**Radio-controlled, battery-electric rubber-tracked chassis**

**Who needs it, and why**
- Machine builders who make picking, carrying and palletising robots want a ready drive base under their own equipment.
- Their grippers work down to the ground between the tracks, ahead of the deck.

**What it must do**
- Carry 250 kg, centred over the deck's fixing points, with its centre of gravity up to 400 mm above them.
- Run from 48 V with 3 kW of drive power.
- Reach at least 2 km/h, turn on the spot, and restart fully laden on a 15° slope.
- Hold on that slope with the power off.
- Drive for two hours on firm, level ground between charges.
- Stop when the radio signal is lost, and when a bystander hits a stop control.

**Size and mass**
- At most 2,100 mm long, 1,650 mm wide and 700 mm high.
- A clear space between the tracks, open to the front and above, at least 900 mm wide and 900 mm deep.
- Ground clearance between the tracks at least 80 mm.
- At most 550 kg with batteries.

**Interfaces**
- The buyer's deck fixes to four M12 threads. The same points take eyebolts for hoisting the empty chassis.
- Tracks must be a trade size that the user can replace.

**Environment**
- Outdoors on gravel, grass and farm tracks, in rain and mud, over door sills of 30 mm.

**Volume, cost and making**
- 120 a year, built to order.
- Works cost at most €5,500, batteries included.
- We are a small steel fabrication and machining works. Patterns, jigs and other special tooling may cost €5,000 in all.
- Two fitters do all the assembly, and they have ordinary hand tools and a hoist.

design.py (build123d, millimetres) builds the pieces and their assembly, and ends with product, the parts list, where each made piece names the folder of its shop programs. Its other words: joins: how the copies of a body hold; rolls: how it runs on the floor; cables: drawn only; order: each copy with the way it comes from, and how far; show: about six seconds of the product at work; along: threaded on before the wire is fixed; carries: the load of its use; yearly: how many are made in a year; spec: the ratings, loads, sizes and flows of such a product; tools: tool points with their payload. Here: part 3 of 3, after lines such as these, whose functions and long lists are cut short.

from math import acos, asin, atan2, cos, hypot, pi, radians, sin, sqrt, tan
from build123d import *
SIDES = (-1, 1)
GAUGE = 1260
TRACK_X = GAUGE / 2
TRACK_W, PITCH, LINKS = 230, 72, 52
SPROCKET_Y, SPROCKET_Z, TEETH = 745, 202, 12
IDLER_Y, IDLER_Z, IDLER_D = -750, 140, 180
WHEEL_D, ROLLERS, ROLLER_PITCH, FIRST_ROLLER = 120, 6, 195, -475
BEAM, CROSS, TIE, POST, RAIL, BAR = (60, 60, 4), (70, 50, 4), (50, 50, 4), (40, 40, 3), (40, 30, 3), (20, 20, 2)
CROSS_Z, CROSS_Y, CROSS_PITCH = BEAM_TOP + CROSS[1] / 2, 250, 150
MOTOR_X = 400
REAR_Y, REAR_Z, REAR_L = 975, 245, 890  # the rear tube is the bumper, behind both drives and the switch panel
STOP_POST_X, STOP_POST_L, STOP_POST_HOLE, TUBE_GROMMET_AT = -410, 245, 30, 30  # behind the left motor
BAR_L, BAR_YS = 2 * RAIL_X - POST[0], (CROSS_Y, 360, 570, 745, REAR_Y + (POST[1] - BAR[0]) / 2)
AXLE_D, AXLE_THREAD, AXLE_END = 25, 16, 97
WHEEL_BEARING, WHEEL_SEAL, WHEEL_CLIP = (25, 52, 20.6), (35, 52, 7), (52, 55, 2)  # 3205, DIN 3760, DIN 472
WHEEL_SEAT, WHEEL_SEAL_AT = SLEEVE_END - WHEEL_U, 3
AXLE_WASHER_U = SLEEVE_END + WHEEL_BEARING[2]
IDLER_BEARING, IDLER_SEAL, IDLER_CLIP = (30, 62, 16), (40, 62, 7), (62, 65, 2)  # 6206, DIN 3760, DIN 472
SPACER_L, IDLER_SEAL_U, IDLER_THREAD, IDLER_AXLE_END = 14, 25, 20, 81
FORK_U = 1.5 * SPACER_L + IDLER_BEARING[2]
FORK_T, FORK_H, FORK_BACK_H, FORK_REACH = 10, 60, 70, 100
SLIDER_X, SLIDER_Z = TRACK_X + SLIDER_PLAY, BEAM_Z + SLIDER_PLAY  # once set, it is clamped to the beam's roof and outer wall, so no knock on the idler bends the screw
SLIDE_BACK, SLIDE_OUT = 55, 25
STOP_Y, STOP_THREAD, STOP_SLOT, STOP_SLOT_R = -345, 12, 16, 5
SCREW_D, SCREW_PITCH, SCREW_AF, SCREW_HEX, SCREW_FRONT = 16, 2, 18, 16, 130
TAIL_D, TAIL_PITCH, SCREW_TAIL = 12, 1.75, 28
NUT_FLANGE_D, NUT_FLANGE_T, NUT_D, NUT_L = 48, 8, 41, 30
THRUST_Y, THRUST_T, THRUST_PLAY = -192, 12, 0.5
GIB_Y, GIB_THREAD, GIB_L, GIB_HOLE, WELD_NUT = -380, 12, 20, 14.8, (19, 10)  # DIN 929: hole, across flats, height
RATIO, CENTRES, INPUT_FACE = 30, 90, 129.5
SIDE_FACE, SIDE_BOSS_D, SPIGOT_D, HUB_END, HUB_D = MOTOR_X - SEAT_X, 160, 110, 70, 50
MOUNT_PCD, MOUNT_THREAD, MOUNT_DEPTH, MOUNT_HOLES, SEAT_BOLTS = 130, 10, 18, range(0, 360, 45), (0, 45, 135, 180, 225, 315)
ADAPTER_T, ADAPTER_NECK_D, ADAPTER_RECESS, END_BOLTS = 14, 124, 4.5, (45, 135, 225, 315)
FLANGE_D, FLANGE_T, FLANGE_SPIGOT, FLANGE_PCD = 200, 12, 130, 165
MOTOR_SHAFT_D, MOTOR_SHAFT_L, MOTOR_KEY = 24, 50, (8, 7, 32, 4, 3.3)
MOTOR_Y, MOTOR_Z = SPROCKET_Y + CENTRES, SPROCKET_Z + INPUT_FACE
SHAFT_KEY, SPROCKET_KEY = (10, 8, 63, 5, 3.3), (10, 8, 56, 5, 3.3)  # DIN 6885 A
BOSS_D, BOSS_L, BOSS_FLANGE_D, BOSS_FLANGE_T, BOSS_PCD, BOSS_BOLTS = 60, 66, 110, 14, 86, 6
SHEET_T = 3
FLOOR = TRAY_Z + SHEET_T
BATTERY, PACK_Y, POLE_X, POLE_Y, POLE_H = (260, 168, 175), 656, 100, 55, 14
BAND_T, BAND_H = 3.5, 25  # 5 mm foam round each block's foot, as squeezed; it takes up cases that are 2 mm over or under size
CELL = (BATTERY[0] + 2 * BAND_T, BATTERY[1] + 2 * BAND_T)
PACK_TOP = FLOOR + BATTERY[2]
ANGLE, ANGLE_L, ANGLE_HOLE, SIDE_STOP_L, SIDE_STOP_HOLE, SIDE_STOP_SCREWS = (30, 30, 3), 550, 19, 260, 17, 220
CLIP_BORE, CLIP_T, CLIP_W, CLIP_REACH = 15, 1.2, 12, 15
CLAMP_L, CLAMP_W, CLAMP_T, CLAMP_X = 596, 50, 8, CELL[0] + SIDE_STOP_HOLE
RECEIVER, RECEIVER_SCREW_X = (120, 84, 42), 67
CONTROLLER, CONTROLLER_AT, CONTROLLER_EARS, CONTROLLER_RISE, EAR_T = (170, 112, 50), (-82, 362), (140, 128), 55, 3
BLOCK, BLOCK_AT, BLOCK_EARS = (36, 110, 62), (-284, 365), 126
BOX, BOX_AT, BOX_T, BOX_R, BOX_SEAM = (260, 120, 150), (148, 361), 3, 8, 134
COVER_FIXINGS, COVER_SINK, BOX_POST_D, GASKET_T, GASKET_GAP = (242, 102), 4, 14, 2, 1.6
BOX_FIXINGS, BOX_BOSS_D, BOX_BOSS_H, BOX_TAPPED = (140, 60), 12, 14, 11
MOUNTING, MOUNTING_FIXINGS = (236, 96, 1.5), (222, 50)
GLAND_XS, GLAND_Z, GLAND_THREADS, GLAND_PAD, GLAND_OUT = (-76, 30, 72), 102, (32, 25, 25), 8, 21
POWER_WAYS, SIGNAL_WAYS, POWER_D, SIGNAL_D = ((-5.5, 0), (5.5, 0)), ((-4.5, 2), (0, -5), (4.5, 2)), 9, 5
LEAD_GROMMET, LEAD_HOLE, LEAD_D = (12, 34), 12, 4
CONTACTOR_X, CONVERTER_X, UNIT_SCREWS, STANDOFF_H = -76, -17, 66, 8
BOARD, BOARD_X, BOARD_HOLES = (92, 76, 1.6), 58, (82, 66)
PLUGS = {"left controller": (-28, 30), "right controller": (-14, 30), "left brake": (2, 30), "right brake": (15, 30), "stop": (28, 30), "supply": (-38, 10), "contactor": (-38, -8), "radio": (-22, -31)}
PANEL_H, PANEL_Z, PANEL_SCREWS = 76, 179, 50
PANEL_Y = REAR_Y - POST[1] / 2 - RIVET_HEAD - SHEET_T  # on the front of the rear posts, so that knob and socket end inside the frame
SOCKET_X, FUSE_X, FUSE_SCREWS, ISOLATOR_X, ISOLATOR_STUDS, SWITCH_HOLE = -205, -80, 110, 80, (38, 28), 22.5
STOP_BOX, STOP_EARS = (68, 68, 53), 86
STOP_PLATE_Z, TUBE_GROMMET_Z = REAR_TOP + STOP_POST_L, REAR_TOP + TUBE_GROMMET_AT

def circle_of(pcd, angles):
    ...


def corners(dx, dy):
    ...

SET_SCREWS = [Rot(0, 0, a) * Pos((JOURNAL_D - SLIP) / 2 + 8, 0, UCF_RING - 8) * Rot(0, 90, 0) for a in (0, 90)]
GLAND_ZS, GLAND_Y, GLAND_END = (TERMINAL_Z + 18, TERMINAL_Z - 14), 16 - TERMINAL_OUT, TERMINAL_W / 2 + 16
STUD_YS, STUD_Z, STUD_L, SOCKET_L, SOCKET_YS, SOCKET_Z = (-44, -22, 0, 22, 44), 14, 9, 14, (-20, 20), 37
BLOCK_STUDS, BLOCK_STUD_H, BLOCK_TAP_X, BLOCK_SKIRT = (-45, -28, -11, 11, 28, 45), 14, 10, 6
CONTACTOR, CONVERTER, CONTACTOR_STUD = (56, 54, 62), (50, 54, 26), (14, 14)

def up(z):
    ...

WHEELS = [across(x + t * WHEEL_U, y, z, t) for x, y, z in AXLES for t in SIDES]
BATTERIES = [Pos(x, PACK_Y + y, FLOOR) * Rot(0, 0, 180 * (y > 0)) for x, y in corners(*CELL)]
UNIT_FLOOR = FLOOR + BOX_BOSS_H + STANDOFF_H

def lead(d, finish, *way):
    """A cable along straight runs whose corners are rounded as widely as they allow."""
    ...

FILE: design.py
def wiring():
    red, black, phases = "#c8452c plastic", "black rubber", ("#8fae8c plastic", "#c9c48a plastic", "#8496b4 plastic")
    near, far = CELL[0] / 2 - POLE_X, CELL[0] / 2 + POLE_X
    front, rear, lug = PACK_Y - CELL[1] / 2 - POLE_Y, PACK_Y + CELL[1] / 2 + POLE_Y, PACK_TOP + 5.5
    switches, fuse_end = PANEL_Y - ISOLATOR_STUDS[1], FUSE_SCREWS / 2 - 8
    clip_x, clip_z = CLAMP_X + CLIP_REACH, FLOOR + ANGLE[2] + CLIP_T + CLIP_BORE / 2
    # forward through both clips, well below the drive shaft's end, and outside the clamp bolt
    clipped = lambda dx: [(clip_x + dx, y, clip_z) for y in (800, 515)]
    # a lead's place in one of the control box's glands
    way = lambda g, k, y: (BOX_AT[0] + GLAND_XS[g] + (SIGNAL_WAYS if g else POWER_WAYS)[k][0], y, FLOOR + GLAND_Z + (SIGNAL_WAYS if g else POWER_WAYS)[k][1])
    contactor, converter, high = BOX_AT[0] + CONTACTOR_X, BOX_AT[0] + CONVERTER_X, FLOOR + GLAND_Z
    stud_y, stud_z, converter_top = BOX_AT[1] - 12, UNIT_FLOOR + CONTACTOR[2] + CONTACTOR_STUD[1], UNIT_FLOOR + CONVERTER[2]
    bar = lambda k, rise=0, dx=0: (BLOCK_AT[0] + dx, BLOCK_AT[1] + BLOCK_STUDS[k], FLOOR + BLOCK[2] + BLOCK_STUD_H + rise)
    end = CONTROLLER_AT[0] - CONTROLLER[0] / 2 - SOCKET_L
    stud = lambda c, k, out=STUD_L - SOCKET_L: (end - out, CONTROLLER_AT[1] + STUD_YS[k], FLOOR + c * CONTROLLER_RISE + STUD_Z)
    socket = lambda c, k, out=0: (end - out, CONTROLLER_AT[1] + SOCKET_YS[k], FLOOR + c * CONTROLLER_RISE + SOCKET_Z)
    plug = lambda name, z=UNIT_FLOOR + BOARD[2] + 2: (BOX_AT[0] + BOARD_X + PLUGS[name][0], BOX_AT[1] + PLUGS[name][1], z)
    gland = lambda s, k, dy=0, dz=0, out=0: (s * (MOTOR_X - GLAND_END - out), MOTOR_Y + GLAND_Y + dy, MOTOR_Z + GLAND_ZS[k] + dz)
    through = lambda name, g, k, y: [plug(name), way(g, k, plug(name)[1]), way(g, k, y)]
    cables = [
        # battery links, 25 mm2
        lead(POWER_D, red, (-near, front + 11, lug), (-near, front + 45, lug), (near, front + 45, lug), (near, front + 11, lug)),
        lead(POWER_D, black, (far, front + 11, lug), (far, front + 35, lug), (far, PACK_Y - 45, lug + 14), (far, PACK_Y + 45, lug + 14), (far, rear - 35, lug), (far, rear - 11, lug)),
        lead(POWER_D, black, (near, rear + 11, lug), (near, rear + 45, lug), (-near, rear + 45, lug), (-near, rear + 11, lug)),
        # plus: fuse, isolator, contactor, distribution block; minus: straight to the block
        lead(POWER_D, red, (-far, rear + 11, lug), (-far, 860, lug), (-175, 890, 235), (-165, switches, PANEL_Z + 4), (FUSE_X - fuse_end, switches, PANEL_Z + 4)),
        lead(POWER_D, red, (FUSE_X + fuse_end, switches, PANEL_Z), (ISOLATOR_X - ISOLATOR_STUDS[0], switches, PANEL_Z)),
        lead(POWER_D, red, (ISOLATOR_X + ISOLATOR_STUDS[0], switches, PANEL_Z), (190, switches, PANEL_Z), (clip_x - 2.7, 880, 160), *clipped(-2.7), (clip_x - 8, 476, 185), (200, 477, 200),
             way(0, 1, 477), way(0, 1, 400), (contactor + CONTACTOR_STUD[0], stud_y, high)),
        lead(POWER_D, red, (contactor - CONTACTOR_STUD[0], stud_y, high), way(0, 0, 400), way(0, 0, 477), (-190, 474, 290), bar(2, 76), bar(2)),
        lead(POWER_D, black, (-far, front - 11, lug), (-far, 465, lug + 5), bar(5, 55), bar(5)),
        # charging, 2.5 mm2: plus from its own fuse, minus from the pack
        lead(4, red, (FUSE_X - fuse_end, switches + 4, PANEL_Z - 10), (-155, switches + 4, PANEL_Z - 10), (-170, 900, PANEL_Z - 6), (SOCKET_X + 4, 900, PANEL_Z), (SOCKET_X + 4, PANEL_Y - 25, PANEL_Z)),
        lead(4, black, (-far, front + 11, lug), (-far, front + 30, lug), (-253, 590, lug), (-253, PACK_Y - 35, lug + 7), (-253, PACK_Y + 35, lug + 7), (-253, 730, lug), (-253, 850, lug),
             (SOCKET_X - 4, 890, PANEL_Z), (SOCKET_X - 4, PANEL_Y - 25, PANEL_Z)),
    ]
    for c in range(2):
        rise, out = 36 + 16 * c, 53 - 17 * c
        cables += [lead(8, finish, bar(k), bar(k, rise), (end - out, stud(c, pole)[1], bar(k, rise)[2]), stud(c, pole, out), stud(c, pole))
                   for pole, (finish, k) in enumerate(((red, 1 - c), (black, 4 - c)))]
    for k, (finish, (dx, dy, dz)) in enumerate(zip(phases, ((-6, -3.5, -2), (0, 0, 4), (6, 3.5, -2)))):
        cables.append(lead(6, finish, stud(0, 2 + k), stud(0, 2 + k, 36 - 7 * k), (end - 36 + 7 * k, 436, 190 + 6 * k), (-296 + dx, 470 + dy, 225 + dz), (-296 + dx, 590 + dy, 345 + dz),
                           (-292 + dx, 715 + dy, 385 + dz), gland(-1, 1, dy, dz, 42 + dx), gland(-1, 1, dy, dz)))
        cables.append(lead(6, finish, stud(1, 2 + k), stud(1, 2 + k, 28), (end - 28, stud(1, 2 + k)[1], 258), (-110, 395 + 3 * dy, 268 + dz), (55 - dx, 440 + 2 * dy, 330 + dz),
                           (200 - dx, 625 + dy, 394 + dz), gland(1, 1, dy, dz, 46), gland(1, 1, dy, dz)))
    cables += [
        # Hall leads
        lead(5, black, socket(0, 1), socket(0, 1, 58), (end - 62, 436, 214), (-308, 474, 244), (-306, 590, 356), (-280, 710, 410), gland(-1, 0, 0, 3, 58), gland(-1, 0, 0, 3)),
        lead(5, black, socket(1, 1), socket(1, 1, 16), (end - 16, 371, 276), (-110, 380, 276), (50, 430, 340), (192, 617, 416), gland(1, 0, 0, 3, 40), gland(1, 0, 0, 3)),
        # speed and reverse signals
        lead(SIGNAL_D, black, *through("left controller", 1, 1, 463), (110, 454, 218), (end + 10, 441, 182), (end - 17, 418, 184), (end - 18, 372, 186), socket(0, 0, 18), socket(0, 0)),
        lead(SIGNAL_D, black, *through("right controller", 1, 2, 472), (110, 464, 256), (end + 10, 451, 244), (end - 22, 418, 240), (end - 22, 372, 241), socket(1, 0, 22), socket(1, 0)),
        # brakes and stop button, whose lead lies across the tray behind the batteries
        lead(SIGNAL_D, black, *through("left brake", 2, 0, 462), (120, 478, 290), (-200, 480, 304), (-318, 480, 280), (-318, 590, 344), (-288, 720, 410), gland(-1, 0, 0, -3, 52), gland(-1, 0, 0, -3)),
        lead(SIGNAL_D, black, *through("right brake", 2, 1, 476), (210, 476, 335), (182, 556, 366), (208, 621, 410), gland(1, 0, 0, -3, 36), gland(1, 0, 0, -3)),
        lead(SIGNAL_D, black, *through("stop", 2, 2, 460), (clip_x + 4.7, 462, 185), *clipped(4.7)[::-1], (clip_x + 4.7, 885, FLOOR + 3), (-298, 885, FLOOR + 3), (-298, 915, TUBE_GROMMET_Z),
             (-345, REAR_Y, TUBE_GROMMET_Z), (STOP_POST_X - 2, REAR_Y, TUBE_GROMMET_Z), (STOP_POST_X, REAR_Y, STOP_PLATE_Z + STOP_BOX[2] - 40)),
        # radio
        lead(LEAD_D, black, (30, PACK_Y - RECEIVER[1] / 2 - 10, PACK_TOP + CLAMP_T + 16), (30, 575, PACK_TOP + CLAMP_T + 16), (125, 480, 325), (150, 410, 293), (BOX_AT[0] + LEAD_GROMMET[0], 287.5, 294),
             (BOX_AT[0] + LEAD_GROMMET[0], 287.5, FLOOR + LEAD_GROMMET[1]), (BOX_AT[0] + LEAD_GROMMET[0], 318, FLOOR + LEAD_GROMMET[1]), (156, 318, 212), plug("radio", 212), plug("radio")),
        # converter: plus from the contactor's live stud, minus from the block, 12 V to the board; the contactor's coil
        lead(3, red, (contactor + CONTACTOR_STUD[0] + 4, stud_y, stud_z - 4), (converter - 10, stud_y, stud_z - 4), (converter - 10, stud_y - 8, converter_top + 20), (converter - 10, stud_y - 8, converter_top)),
        lead(SIGNAL_D, black, (converter - 10, BOX_AT[1] + 20, converter_top), (converter - 10, BOX_AT[1] + 20, way(1, 0, 0)[2]), way(1, 0, 385), way(1, 0, 461), (110, 453, 234), (0, 461, 228), (-150, 462, 262),
             bar(5, 50, BLOCK_TAP_X), bar(5, -BLOCK_STUD_H, BLOCK_TAP_X)),
        lead(5, red, (converter + 8, BOX_AT[1] + 20, converter_top), (converter + 8, BOX_AT[1] + 20, 214), (172, BOX_AT[1] + 10, 214), plug("supply")),
        lead(4, black, (contactor + CONTACTOR[0] / 2, BOX_AT[1] - 2, 210), plug("contactor", 210), plug("contactor")),
    ]
    return cables


# ---------------------------------------------------------------- product

FRAME_PAINT, WHEEL_PAINT, GEAR_PAINT, BOX_PAINT = "#746e66 paint", "#77736e paint", "#3d4868 paint", "#566a9a paint"
S235, C45, IRON = "mild steel S235", "steel C45", "cast iron"
MOTOR = "brushless motor 48 V 1.5 kW 1500 rpm, IEC 90 B5, with Hall sensors, 12 V 15 W spring brake and fan"
REDUCER = "worm gear reducer size 90, 30:1, rated 410 N m and 2.6 kW, IEC 90 B5 input, 35 mm hollow output, oil-filled and with a sealed top bearing for an upright motor"
CONTROLLER_UNIT = "brushless motor controller 48 V 40 A, 90 A peak, with adjustable motor current limit, Hall, speed and reverse inputs and terminal cover, potted to IP65"
BLOCK_UNIT, ISOLATOR = "two-pole terminal block 48 V 250 A, six M8 studs, with cover", "battery isolator switch 48 V 200 A, with terminal cover"
STOP_STATION = "emergency stop station IP66, with a latching 40 mm head and a normally closed switch block 24 V 10 A"
RIGHT, LEFT, REAR, FRONT, ABOVE, BELOW = [1, 0, 0], [-1, 0, 0], [0, 1, 0], [0, -1, 0], [0, 0, 1], [0, 0, -1]
NAMES = ("left", "right")
PER_SIDE = ROLLERS + 1


def made(material, finish, *names, **more):
    return {name: {"folder": name.lower().replace(" ", "_"), "material": material, "finish": finish, **more} for name in names}


def standard(size, *names):
    return {name: {"bought": size} for name in names}


def unit(name, finish, material, grams, **more):
    return {"bought": name, "finish": finish, "material": material, "grams": grams, **more}


def bearing(name, inner, outer, grams):
    return {inner: unit(name, "steel", "bearing steel 100Cr6", round(0.35 * grams)), outer: unit(name, "steel", "bearing steel 100Cr6", round(0.65 * grams))}


def thread(male, d, pitch, start, end, x=0, y=0):
    return {"male": male, "d": d, "pitch": pitch, "from": [x, y, start], "to": [x, y, end]}


def thread_along(d, pitch, start, way, length):
    return {"male": False, "d": d, "pitch": pitch, "from": list(start), "to": list(Vector(start) + Vector(way) * length)}


def copies(name, count, group=0):
    """The copies of one side, wheel or group, where each has so many."""
    return [f"{name}-{group * count + k + 1}" for k in range(count)]


def of(group, *names):
    """As copies, for several pieces: a name, or a name and its count."""
    return [copy for name in names for copy in (copies(name, 1, group) if isinstance(name, str) else copies(*name, group))]


def put(what, way=None, travel=60, **more):
    step = {"put": [what] if isinstance(what, str) else what, **more}
    return {**step, "from": way, "travel": travel} if way else step


def toward(s):
    return [s, 0, 0]


PIECES = {
    **made(S235, FRAME_PAINT, "Front tube", "Side beam", "Cross stub", "Tie", "Rear tube", "Front post", "Rear post", "Basket rail", "Basket bar", "Cross cap", "Tie cap", "Beam cap",
           "Keel", "Window strap", "Deck boss", "Stop post", "Stop plate", "Thrust plate", "Carrier cheek", "Seat plate", "Bearing plate", "Gusset", "Axle sleeve", "Fork cheek", "Fork back", "Slider", "Stop pad", "Crush tube", "Tray", "Battery stop", "Side stop", "Switch panel"),
    **made(S235, FRAME_PAINT, "Slider nut", threads=[thread(False, SCREW_D, SCREW_PITCH, 0, NUT_L)]),
    **made(S235, "black paint", "Battery clamp"),
    **made(S235, "zinc steel", "End washer"),
    **made(IRON, WHEEL_PAINT, "Roller wheel", "Idler"),
    **made(C45, "zinc steel", "Roller axle", threads=[thread(True, AXLE_THREAD, 2, s * AXLE_WASHER_U, s * AXLE_END) for s in SIDES]),
    **made(C45, "zinc steel", "Idler axle", threads=[thread(True, IDLER_THREAD, 2.5, s * (FORK_U + FORK_T), s * IDLER_AXLE_END) for s in SIDES]),
    **made(C45, "zinc steel", "Idler spacer"),
    **made(C45, "zinc steel", "Tension screw", threads=[thread(True, SCREW_D, SCREW_PITCH, SCREW_HEX, SCREW_HEX + SCREW_FRONT), thread(True, TAIL_D, TAIL_PITCH, 2 - THRUST_T, -SCREW_TAIL)]),
    **made(C45, "blackened steel", "Drive shaft", "Sprocket hub"),
    **made("wear steel 450 HB", "black paint", "Sprocket"),
    **made("steel DC01", "zinc steel", "Mounting plate"),
    **made("FR4", "green plastic", "Mixer board"),
    "Track": unit("rubber track 230 x 72 x 52, with steel cores and cords", "#4d4a47 rubber", "rubber NR", 55000),
    "Reducer housing": unit(REDUCER, GEAR_PAINT, "aluminium A380", 6000,
                            threads=[thread_along(MOUNT_THREAD, 1.5, (s * SIDE_FACE, y, z), toward(-s), MOUNT_DEPTH) for s in SIDES for y, z in circle_of(MOUNT_PCD, MOUNT_HOLES)]),

    "Motor adapter": unit(REDUCER, GEAR_PAINT, "aluminium A380", 1000, threads=[thread(False, 10, 1.5, INPUT_FACE, INPUT_FACE - ADAPTER_T, x, y) for x, y in circle_of(FLANGE_PCD, END_BOLTS)]),
    "Worm": unit(REDUCER, "steel", "case-hardening steel 16MnCr5", 1900),
    "Worm wheel": unit(REDUCER, "bronze", "phosphor bronze", 3000),
    "Output hub": unit(REDUCER, "steel", "ductile iron", 1070),
    "Breather": unit(REDUCER, "blackened steel", S235, 15),
    "Drain plug": unit(REDUCER, "zinc steel", S235, 15),
    "Motor case": unit(MOTOR, "black paint", "aluminium A380", 4400),
    "Motor stator": unit(MOTOR, "copper", "electrical steel M400-50A", 6800),
    "Motor rotor": unit(MOTOR, "steel", C45, 4000),
    "Motor brake": unit(MOTOR, "zinc steel", S235, 2000),
    "Motor cowl": unit(MOTOR, "black paint", "steel DC01", 500),
    "Motor plate": unit(MOTOR, "aluminium", "aluminium 5052-H32", 3),
    **bearing(MOTOR, "Motor bearing inner", "Motor bearing outer", 130),
    **bearing("double-row angular contact ball bearing 3205-2RS", "Wheel bearing inner", "Wheel bearing outer", 180),
    **bearing("ball bearing 6206-2RS", "Idler bearing inner", "Idler bearing outer", 200),
    "Flange bearing": unit("flange bearing UCF208", "#39463d paint", IRON, 1500),
    "Flange bearing ring": unit("flange bearing UCF208", "steel", "bearing steel 100Cr6", 350,
                                threads=[{"male": False, "d": 8, "pitch": 1, "from": list((at * up(-1.5)).position), "to": list((at * up(-8)).position)} for at in SET_SCREWS]),
    "Set screw": unit("set screw M8 x 1, 8 long, of the UCF208", "blackened steel", "alloy steel 42CrMo4", 2, threads=[thread(True, 8, 1, 0, -8)]),
    **{name: unit("lip seal DIN 3760 %d x %d x %d NBR" % size, "black rubber", "rubber NBR", grams)
       for name, size, grams in (("Wheel seal", WHEEL_SEAL, 12), ("Idler seal", IDLER_SEAL, 16))},
    **{name: unit(f"circlip DIN 472 {size[0]} x {size[2]}", "blackened steel", "spring steel", 10, flexible=True) for name, size in (("Wheel circlip", WHEEL_CLIP), ("Idler circlip", IDLER_CLIP))},
    **{name: unit("parallel key DIN 6885 A %d x %d x %d" % size[:3], "steel", C45, round(size[0] * size[1] * size[2] * 0.0074))
       for name, size in (("Motor key", MOTOR_KEY), ("Shaft key", SHAFT_KEY), ("Sprocket key", SPROCKET_KEY))},
    "Weld nut": unit("hexagon weld nut DIN 929 M12, unplated", FRAME_PAINT, "cold-heading steel C10C", 14, threads=[thread(False, GIB_THREAD, 1.75, 0, WELD_NUT[1])]),
    "Battery": unit("sealed lead-acid traction battery 12 V 60 Ah", "#5b6c9c plastic", "ABS", 19000),
    "Battery band": unit(f"self-adhesive EPDM foam tape {BAND_H} x 5", "black rubber", "foam", 15),
    "Controller": unit(CONTROLLER_UNIT, "aluminium", "aluminium 6063-T6", 1285),
    "Controller cover": unit(CONTROLLER_UNIT, "#b8603c plastic", "PA6-GF30 V0", 15),
    "Controller pillar": unit("hexagon pillar M5 x 52, female at both ends", "zinc steel", S235, 20,
                              threads=[thread(False, 5, 0.8, 0, 12), thread(False, 5, 0.8, CONTROLLER_RISE - EAR_T, CONTROLLER_RISE - EAR_T - 12)]),
    "Distribution block": unit(BLOCK_UNIT, "#b8603c plastic", "PA6-GF30 V0", 430),
    "Block cover": unit(BLOCK_UNIT, "#b8603c plastic", "PC V0", 20),
    "Control box": unit("die-cast enclosure IP66, %d x %d x %d, supplied drilled and tapped" % BOX, BOX_PAINT, "aluminium A380", 1300, threads=[
        *[thread(False, 5, 0.8, 0, BOX_TAPPED, x, y) for x, y in corners(*BOX_FIXINGS)],
        *[thread(False, 4, 0.7, z, z - BOX_TAPPED, x, y) for z, fixings in ((BOX_BOSS_H, MOUNTING_FIXINGS), (BOX_SEAM, COVER_FIXINGS)) for x, y in corners(*fixings)],
        *[thread_along(d, 1.5, (x, BOX[1] / 2, GLAND_Z), FRONT, GLAND_PAD) for x, d in zip(GLAND_XS, GLAND_THREADS)]]),
    "Box cover": unit("lid of the IP66 enclosure", BOX_PAINT, "aluminium A380", 340),
    "Box gasket": unit("lid gasket of the IP66 enclosure", "black rubber", "rubber EPDM", 7),
    **{name: unit(f"cable gland M{d} x 1.5, IP68, with an insert for {len(ways)} leads of {lead_d} mm", "black plastic", "PA6", grams, threads=[thread(True, d, 1.5, 0, -GLAND_PAD)])
       for name, d, ways, lead_d, grams in (("Power gland", GLAND_THREADS[0], POWER_WAYS, POWER_D, 30), ("Signal gland", GLAND_THREADS[1], SIGNAL_WAYS, SIGNAL_D, 20))},
    "Contactor": unit("DC contactor 48 V 200 A, coil 12 V 8 W, with precharge resistor", "black plastic", "PA6-GF30 V0", 450),
    "Converter": unit("DC-DC converter 48 V to 12 V 5 A, with input fuse", "aluminium", "aluminium A380", 150),
    "Receiver": unit("2.4 GHz radio receiver 5 V 0.5 W, with failsafe, IP65", "#2c2c31 plastic", "ASA", 250),
    "Fuse holder": unit("covered two-way fuse holder 80 V, with a 150 A ANL fuse and a 15 A charging fuse", "black plastic", "PA6-GF30 V0", 200),
    "Charge socket": unit("keyed two-pole charging socket 60 V 15 A with cap, M22", "black plastic", "PA6-GF30 V0", 25, threads=[thread(True, 22, 1.5, -1, -18)]),
    "Socket nut": unit("ring nut M22 x 1.5 for the charging socket", "black plastic", "PA6-GF30", 3, threads=[thread(False, 22, 1.5, 0, 6)]),
    **{name: unit("battery terminal boot 22 mm", finish, "rubber EPDM", 3) for name, finish in (("Plus boot", "#a83c30 rubber"), ("Minus boot", "black rubber"))},
    "Cable clip": unit(f"P-clip {CLIP_BORE} mm", "black plastic", "PA6", 2),
    "Rivet nut": unit("blind rivet nut M6", "zinc steel", "cold-heading steel C10C", 4, threads=[thread(False, 6, 1, -5, -14)]),
    "Isolator": unit(ISOLATOR, "black plastic", "PA6-GF30 V0", 200, threads=[thread(True, 22, 1.5, 1, SHEET_T + 10)]),
    "Isolator cover": unit(ISOLATOR, "black plastic", "PA6-GF30 V0", 35),
    "Isolator knob": unit("knob and ring nut M22 for the isolator", "red plastic", "PA6-GF30", 25, threads=[thread(False, 22, 1.5, 0, 12)]),
    "Stop box": unit(STOP_STATION, "yellow plastic", "PC V0", 100),
    "Stop button": unit(STOP_STATION, "red plastic", "PA6-GF30", 35, threads=[thread(True, 22, 1.5, -1, -SHEET_T - 12)]),
    "Stop contacts": unit(STOP_STATION, "black plastic", "PA6-GF30 V0", 30, threads=[thread(False, 22, 1.5, 0, 14)]),
    **{name: unit(f"sealing grommet IP67 for a {LEAD_HOLE} mm hole and a {d} mm lead", "black rubber", "rubber EPDM", 1) for name, d in (("Small grommet", LEAD_D), ("Tube grommet", SIGNAL_D))},
    **{name: unit(f"heavy washer DIN {norm} M{d}", "zinc steel", C45, grams)
       for name, norm, d, grams in (("Stop washer", 6340, STOP_THREAD, 32), ("Axle washer", 7349, AXLE_THREAD, 48), ("Idler washer", 6340, IDLER_THREAD, 76))},
    # screws that have no locking nut go in with medium threadlocker, which is not listed
    **standard("ISO7040 M8", "Tray nut", "Clamp nut"), **standard("ISO7040 M14", "Bearing nut"), **standard("ISO7040 M16", "Axle nut"), **standard("ISO7040 M20", "Idler nut"),
    **standard("ISO4032 M12", "Lock nut"), **standard("ISO4017 M12x25", "Stop screw"), **standard(f"ISO4017 M{GIB_THREAD}x{GIB_L}", "Gib screw"),
    **standard("ISO4017 M6x20", "Panel bolt"), **standard("ISO4017 M8x50", "Tray bolt"), **standard("ISO4017 M8x200", "Clamp bolt"),
    **standard("ISO4017 M10x25", "Motor bolt", "Seat bolt"), **standard("ISO4017 M10x30", "Sprocket bolt"), **standard("ISO4017 M12x30", "End bolt"),
    **standard("ISO4017 M14x50", "Bearing bolt"), **standard("ISO7089 M14", "Bearing washer"),
    **standard("ISO7045 M3x6", "Board screw"), **standard("ISO7045 M4x8", "Unit screw", "Mounting screw"), **standard("ISO7045 M4x20", "Lid screw"),
    **standard("ISO7045 M5x12", "Receiver screw", "Controller screw", "Box screw"), **standard("ISO7045 M5x16", "Pillar screw", "Block screw", "Fuse screw", "Side stop screw", "Stop box screw"),
    **standard("ISO7040 M5", "Side stop nut", "Block nut", "Fuse nut", "Stop box nut"),
    **standard("STANDOFF M4x8", "Unit standoff"), **standard("STANDOFF M3x8", "Board standoff"),
}


def mechanism():
    """Bodies, joints and what couples them."""
    bodies, joints, couples, stops, drives = {"frame": ["Front tube-1"]}, [], [], [], []

    def moving(name, kind, on, at, axis, members, **more):
        bodies[name] = members
        joints.append({"name": name, "type": kind, "on": on, "moves": name, "at": list(at), "axis": axis, **more})

    for k, (s, side) in enumerate(zip(SIDES, NAMES)):
        drive, worm, slide, screw, idler = (f"{side} {part}" for part in ("sprocket", "worm", "tensioner", "tension screw", "idler"))
        track, sprocket = of(k, "Track", "Sprocket")
        moving(drive, "hinge", "frame", (s * TRACK_X, SPROCKET_Y, SPROCKET_Z), RIGHT,
               of(k, "Sprocket", "Sprocket hub", ("Sprocket bolt", BOSS_BOLTS), "Sprocket key", "Drive shaft", "Shaft key", ("End washer", 2), ("End bolt", 2), "Flange bearing ring", ("Set screw", 2),
                  "Output hub", "Worm wheel"))
        moving(worm, "hinge", "frame", (s * MOTOR_X, MOTOR_Y, SPROCKET_Z), ABOVE, of(k, "Worm", "Motor rotor", "Motor key", ("Motor bearing inner", 2)))
        couples.append({"follows": worm, "drive": drive, "ratio": -RATIO, "between": of(k, "Worm", "Worm wheel"), "unit": True})
        # 9.5 N m at 1,500 rpm through 30:1 at 75%; the controller's current limit holds the peak to 1.37 times that, so that the nose stays down
        drives.append({"joint": drive, "by": of(k, "Motor case", "Motor rotor"), "rated": 215, "peak": 295, "speed": 300, "brake": True})
        # stop screw and gib screw are slackened to set the track, and are tightened before the lock nut
        moving(slide, "slide", "frame", (s * SLIDER_X, STOP_Y, SLIDER_Z), FRONT,
               of(k, "Slider", "Slider nut", "Stop pad", "Stop screw", "Stop washer", "Fork back", ("Fork cheek", 2), "Idler axle", ("Idler spacer", 3), ("Idler bearing inner", 2),
                  ("Idler washer", 2), ("Idler nut", 2)), range=[-SLIDE_BACK, SLIDE_OUT], holds_by=of(k, "Stop washer", "Side beam"))
        moving(screw, "hinge", "frame", (s * SLIDER_X, THRUST_Y, SLIDER_Z), REAR, of(k, "Tension screw", "Lock nut"),
               range=[-SLIDE_BACK * 360 / SCREW_PITCH, SLIDE_OUT * 360 / SCREW_PITCH], holds_by=of(k, "Lock nut", "Thrust plate"))
        couples.append({"follows": slide, "drive": screw, "ratio": SCREW_PITCH / 360, "between": of(k, "Slider nut", "Tension screw")})
        stops += [{"joint": slide, "at": at, "between": of(k, "Stop screw", "Side beam")} for at in (-SLIDE_BACK, SLIDE_OUT)]
        moving(idler, "hinge", slide, (s * TRACK_X, IDLER_Y, IDLER_Z), RIGHT, of(k, "Idler", ("Idler bearing outer", 2), ("Idler circlip", 2), ("Idler seal", 2)))
        couples.append({"follows": idler, "drive": drive, "between": [*of(k, "Idler"), sprocket], "belt": track})
        for n in range(2 * PER_SIDE):
            wheel, name = 2 * PER_SIDE * k + n, f"{side} roller {n // 2 + 1}{'ab'[n % 2]}"
            moving(name, "hinge", "frame", (WHEELS[wheel] * up(WHEEL_SEAT + WHEEL_BEARING[2] / 2)).position, RIGHT, of(wheel, "Roller wheel", "Wheel bearing outer", "Wheel circlip", "Wheel seal"))
            couples.append({"follows": name, "drive": drive, "between": [*of(wheel, "Roller wheel"), sprocket], "belt": track})
    return {"bodies": bodies, "joints": joints, "couples": couples, "stops": stops, "drives": drives}


def joins():
    """The welds are MAG. The crush tubes are welded from below only; the plug welds on the sliders and the deck bosses' upper seams are dressed flush."""
    found = []

    def join(how, first, *others):
        found.extend([first, other, how] for other in others)

    for k in range(2):
        beam, tie, plate, rail, front_post, rear_post = of(k, "Side beam", "Tie", "Bearing plate", "Basket rail", "Front post", "Rear post")
        stubs, sleeves, cheeks, bars = copies("Cross stub", 2, k), copies("Axle sleeve", PER_SIDE, k), copies("Carrier cheek", 2, k), copies("Basket bar", len(BAR_YS))
        join("weld", beam, "Front tube-1", *stubs, *sleeves[:-1], *cheeks, *of(k, "Keel", "Beam cap", "Window strap", "Thrust plate", "Weld nut"), plate)
        join("weld", *of(k, "Keel"), *sleeves[:-1])
        for tube, boss in zip(["Front tube-1", tie], copies("Deck boss", 2, k)):
            join("weld", tube, boss)
        join("weld", sleeves[-1], *cheeks)
        join("weld", tie, "Front tube-1", *stubs, *of(k, "Tie cap", "Seat plate"))
        join("weld", stubs[1], plate, *of(k, "Gusset"))
        join("weld", plate, *of(k, "Gusset"))
        join("weld", "Rear tube-1", *of(k, "Seat plate"), rear_post, f"Cross cap-{7 + k}")
        join("weld", front_post, "Front tube-1", rail, bars[0])
        join("weld", rear_post, rail, bars[-1])
        join("weld", rail, *bars[1:-1], *copies("Crush tube", 4)[k::2])
        join("crimp", rear_post, *copies("Rivet nut", 2, k))
        for tube, end_cap in zip(["Front tube-1", *stubs], copies("Cross cap", 3, k)):
            join("weld", tube, end_cap)
        join("weld", *of(k, "Fork back", ("Fork cheek", 2), "Slider"))
        join("weld", *of(k, "Slider", "Slider nut", "Stop pad"))
        join("press", *of(k, "Idler", ("Idler bearing outer", 2), ("Idler seal", 2)))
        join("snap", *of(k, "Idler", ("Idler circlip", 2)))
    join("weld", "Stop post-1", "Rear tube-1", "Stop plate-1")
    for n in range(len(WHEELS)):
        join("press", *of(n, "Roller wheel", "Wheel bearing outer", "Wheel seal"))
        join("snap", *of(n, "Roller wheel", "Wheel circlip"))
    join("press", "Mounting plate-1", *of(0, ("Unit standoff", 4), ("Board standoff", 4)))
    join("snap", "Control box-1", "Small grommet-1")
    join("snap", "Distribution block-1", "Block cover-1")
    join("snap", "Isolator-1", "Isolator cover-1")
    join("snap", "Stop post-1", "Tube grommet-1")
    for n in range(len(BATTERIES)):
        join("press", *of(n, "Battery", "Plus boot", "Minus boot"))
        join("glue", *of(n, "Battery", "Battery band"))
    return found


def order():
    both = lambda name, count=1: copies(name, 2 * count)
    steps = []
    for k, (s, side) in enumerate(zip(SIDES, NAMES)):
        sleeves = copies("Axle sleeve", PER_SIDE, k)
        steps.append({"group": f"{side} beam", "steps": [
            put(of(k, "Side beam")), put(of(k, "Keel"), BELOW), put(sleeves[:-1], toward(s), 100), put(of(k, "Thrust plate"), toward(s), 80), put(of(k, "Window strap"), ABOVE),
            put(of(k, "Weld nut"), toward(-s)), put(copies("Carrier cheek", 2, k), ABOVE), put(sleeves[-1], toward(s), 100), put(of(k, "Beam cap"), REAR)]})
    # the frame is welded in a jig, with one mandrel through both seat plates and both bearing plates
    steps += [
        put("Front tube-1"), put("@left beam", BELOW, 200), put("@right beam", BELOW, 200), put(both("Tie"), ABOVE), put(both("Cross stub", 2), ABOVE), put(both("Tie cap"), REAR),
        *[put(copies("Cross cap", 3, k), toward(s)) for k, s in enumerate(SIDES)],
        put(both("Bearing plate"), REAR, 120), put(both("Gusset"), REAR, 250), put(both("Deck boss", 2), ABOVE), put(both("Seat plate"), ABOVE, 150), put("Rear tube-1", REAR, 80),
        put("Cross cap-7", LEFT), put("Cross cap-8", RIGHT), put("Stop post-1", ABOVE), put("Stop plate-1", ABOVE),
        put(both("Front post") + both("Rear post"), BELOW, 150), put(both("Basket rail"), BELOW), put(copies("Basket bar", len(BAR_YS)), BELOW), put(copies("Crush tube", 4), BELOW)]

    for k, (s, side) in enumerate(zip(SIDES, NAMES)):
        clips, inner, outer, seals, washers, nuts = (copies(f"Idler {name}", 2, k) for name in ("circlip", "bearing inner", "bearing outer", "seal", "washer", "nut"))
        spacers = copies("Idler spacer", 3, k)
        steps += [
            {"group": f"{side} idler", "steps": [
                put(of(k, "Idler")), put(clips[0], LEFT), put(clips[1], RIGHT), put([inner[0], outer[0]], LEFT), put(spacers[1], RIGHT), put([inner[1], outer[1]], RIGHT),
                put(seals[0], LEFT), put(seals[1], RIGHT), put(spacers[0], LEFT), put(spacers[2], RIGHT)]},
            {"group": f"{side} fork", "steps": [put(of(k, "Slider")), put(of(k, "Stop pad"), REAR, 180), put(of(k, "Slider nut"), REAR), put(of(k, "Fork back"), FRONT), put(copies("Fork cheek", 2, k), ABOVE, 80),
                                                put(f"@{side} idler", FRONT, 150), put(of(k, "Idler axle"), toward(s), 170),
                                                *[put(part[n], toward(t)) for part in (washers, nuts) for n, t in enumerate(SIDES)], put(of(k, "Tension screw"), REAR, 100)]},
            put(f"@{side} fork", FRONT, 450), put(of(k, "Gib screw"), toward(-s)), put(of(k, "Stop washer"), ABOVE), put(of(k, "Stop screw"), ABOVE),
            put(of(k, "Lock nut"), path=[[0, 17, 0], [s * 70, 0, 0]])]

    for k, (s, side) in enumerate(zip(SIDES, NAMES)):
        steps += [
            put(of(k, "Reducer housing", "Motor adapter", "Worm", "Worm wheel", "Output hub", "Breather", "Drain plug"), path=[[s * 8, 0, 0], [0, 0, 420]]),
            put(copies("Seat bolt", len(SEAT_BOLTS), k), toward(-s), 40),
            put(of(k, "Flange bearing", "Flange bearing ring"), REAR, 160), put(copies("Bearing washer", 4, k), toward(s)), put(copies("Bearing bolt", 4, k), toward(s)),
            {"group": f"{side} shaft", "steps": [put(of(k, "Drive shaft")), put(of(k, "Sprocket key"), REAR)]},
            # the flange bearing is made fast only once the shaft, held by the reducer, has lined it up
            put(f"@{side} shaft", toward(s), 340), put(copies("Bearing nut", 4, k), toward(-s), 25), put(of(2 * k, "Set screw"), REAR, 250), put(of(2 * k + 1, "Set screw"), [0, 0, -s], 180),
            put(of(k, "Shaft key"), toward(-s), 120), put(of(2 * k, "End washer"), toward(-s)), put(of(2 * k, "End bolt"), toward(-s)),
            {"group": f"{side} sprocket", "steps": [put(of(k, "Sprocket hub")), put(of(k, "Sprocket"), toward(s)), put(copies("Sprocket bolt", BOSS_BOLTS, k), toward(s))]},
            put(f"@{side} sprocket", toward(s), 80), put(of(2 * k + 1, "End washer"), toward(s)), put(of(2 * k + 1, "End bolt"), toward(s)),
            {"group": f"{side} motor", "steps": [
                put(of(k, "Motor case", "Motor stator", "Motor rotor", ("Motor bearing inner", 2), ("Motor bearing outer", 2), "Motor brake", "Motor cowl", "Motor plate")), put(of(k, "Motor key"), FRONT)]},
            put(f"@{side} motor", ABOVE, 70),
            *[put(bolt, path=[[0, 0, 27], [x, y, 0], [0, 0, 250]]) for bolt, (x, y) in zip(copies("Motor bolt", 4, k), circle_of(60, END_BOLTS))]]

    # the wheels follow the sprockets, whose teeth run between the last pair
    steps.append(put(copies("Roller axle", PER_SIDE, 0), LEFT, 200))
    steps.append(put(copies("Roller axle", PER_SIDE, 1), RIGHT, 200))
    for n in range(len(WHEELS)):
        inward = toward(-SIDES[n % 2])
        steps += [{"group": f"wheel {n + 1}", "steps": [put(of(n, "Roller wheel")), put(of(n, "Wheel bearing inner", "Wheel bearing outer"), inward), put(of(n, "Wheel circlip"), inward),
                                                         put(of(n, "Wheel seal"), inward)]}, put(f"@wheel {n + 1}", toward(SIDES[n % 2]), 70)]
    steps += [put(copies(name, len(WHEELS))[n::2], toward(t), 40) for name in ("Axle washer", "Axle nut") for n, t in enumerate(SIDES)]
    steps += [put(track, in_place="wound") for track in both("Track")]

    steps += [
        put("Tray-1", path=[[0, 0, 95], [0, -750, 0]]),
        {"group": "panel", "steps": [put("Switch panel-1"), put("Fuse holder-1", FRONT), put(both("Fuse screw"), FRONT), put(both("Fuse nut"), REAR),
                                     put("Charge socket-1", REAR), put("Socket nut-1", FRONT), put("Isolator-1", FRONT), put("Isolator knob-1", REAR), put("Isolator cover-1", FRONT)]},
        put(copies("Rivet nut", 4), FRONT), put("@panel", path=[[0, -330, 0], [0, 0, 250]]), put(copies("Panel bolt", 4), FRONT),
        put(both("Battery stop") + both("Side stop"), ABOVE, 200), put(both("Cable clip"), ABOVE, 100),
        put(copies("Side stop screw", 4), ABOVE, 200), put(copies("Side stop nut", 4), BELOW),
        put(copies("Tray bolt", 4), ABOVE), put(copies("Tray nut", 4), BELOW),
        put("Tube grommet-1", RIGHT, 20), put(["Stop box-1", "Stop button-1", "Stop contacts-1"], ABOVE), put(both("Stop box screw"), ABOVE), put(both("Stop box nut"), BELOW),
        put(of(0, "Controller", "Controller cover"), ABOVE, 150), put(copies("Controller pillar", 4), ABOVE), put(copies("Pillar screw", 4), BELOW),
        put(of(1, "Controller", "Controller cover"), ABOVE), put(copies("Controller screw", 4), ABOVE),
        put("Distribution block-1", ABOVE, 150), put(both("Block screw"), ABOVE, 90), put(both("Block nut"), BELOW), put("Block cover-1", ABOVE),
        {"group": "switchgear", "steps": [put("Mounting plate-1"), put(of(0, ("Unit standoff", 4), ("Board standoff", 4)), BELOW), put(["Contactor-1", "Converter-1", "Mixer board-1"], ABOVE),
                                          put(of(0, ("Unit screw", 4), ("Board screw", 4)), ABOVE, 80)]},
        {"group": "box", "steps": [put("Control box-1"), put(["Power gland-1", *both("Signal gland")], REAR), put("Small grommet-1", FRONT),
                                   put("@switchgear", ABOVE, 160), put(copies("Mounting screw", 4), ABOVE, 160)]},
        put("@box", ABOVE, 160), put(copies("Box screw", 4), BELOW), put("Box gasket-1", ABOVE), put("Box cover-1", ABOVE), put(copies("Lid screw", 4), ABOVE),
        *[step for n in range(len(BATTERIES)) for step in (
            {"group": f"battery {n + 1}", "steps": [put(of(n, "Battery")), put(of(n, "Battery band"), in_place="wound")]}, put(f"@battery {n + 1}", ABOVE, 200))],
        put("Battery clamp-1", ABOVE), put(both("Clamp bolt"), ABOVE, 210), put(both("Clamp nut"), BELOW),
        put("Receiver-1", ABOVE), put(both("Receiver screw"), ABOVE), put(of(0, ("Plus boot", 4), ("Minus boot", 4)), ABOVE)]
    return steps


product = {
    "name": "Radio-controlled rubber-tracked chassis",
    "yearly": 120,
    "pieces": PIECES,
    **mechanism(),
    "joins": joins(),
    "rolls": {"along": FRONT, "wheels": [["left sprocket", "Sprocket-1"], ["right sprocket", "Sprocket-2"]]},
    # 48 V, 60 Ah, 180 A at the controllers' full peak: four batteries in series > 150 A slow fuse > isolator > contactor > distribution block (25 mm2) > each controller (16 mm2) > its motor's three phases (10 mm2).
    # Charging, 10 A: socket > 15 A fuse > the batteries (2.5 mm2), with the isolator open.
    # 12 V, 5 A: converter, fed ahead of the contactor > mixer board > stop button > contactor coil (0.7 A) and both spring brakes (1.25 A each), each switched by a MOSFET.
    # 5 V, 0.1 A: the board's regulator > its processor and the radio receiver. Each motor's Hall sensors hang on its controller; the fans sit on the rotors.
    # No lead fits the header of another kind: supply Mini-Fit Jr, stop button Micro-Fit, brakes JST VH, contactor XH 2-pole, controllers XH 3-pole, radio XH 4-pole.
    # The board gives each controller a speed voltage and a reverse contact. The stop button drops the contactor and applies the brakes, whatever the processor does.
    # The driver stops it from the hand transmitter, or by switching that off; the button is for whoever stands by the chassis.
    # The processor's program, the hand transmitter and the charger are not part of this design.
    "cables": wiring(),
    "order": order(),
    "tools": [{"on": "Front tube-1", "at": [0, CROSS_Y, CROSS_Z + CROSS[1] / 2], "payload_kg": 250}],
    "carries": [{"on": ["Front tube-1", *copies("Cross stub", 4)], "newtons": 2500}],
    "spec": {"grams": 450000, "size": [GAUGE + TRACK_W, 1885, 600], "volts": 48, "watts": 3000},
    "show": [{"move": {"roll": 1200}, "seconds": 2.2}, {"move": {"roll": -400}, "seconds": 2.8}, {"move": {"roll": 0}, "seconds": 1}],
}
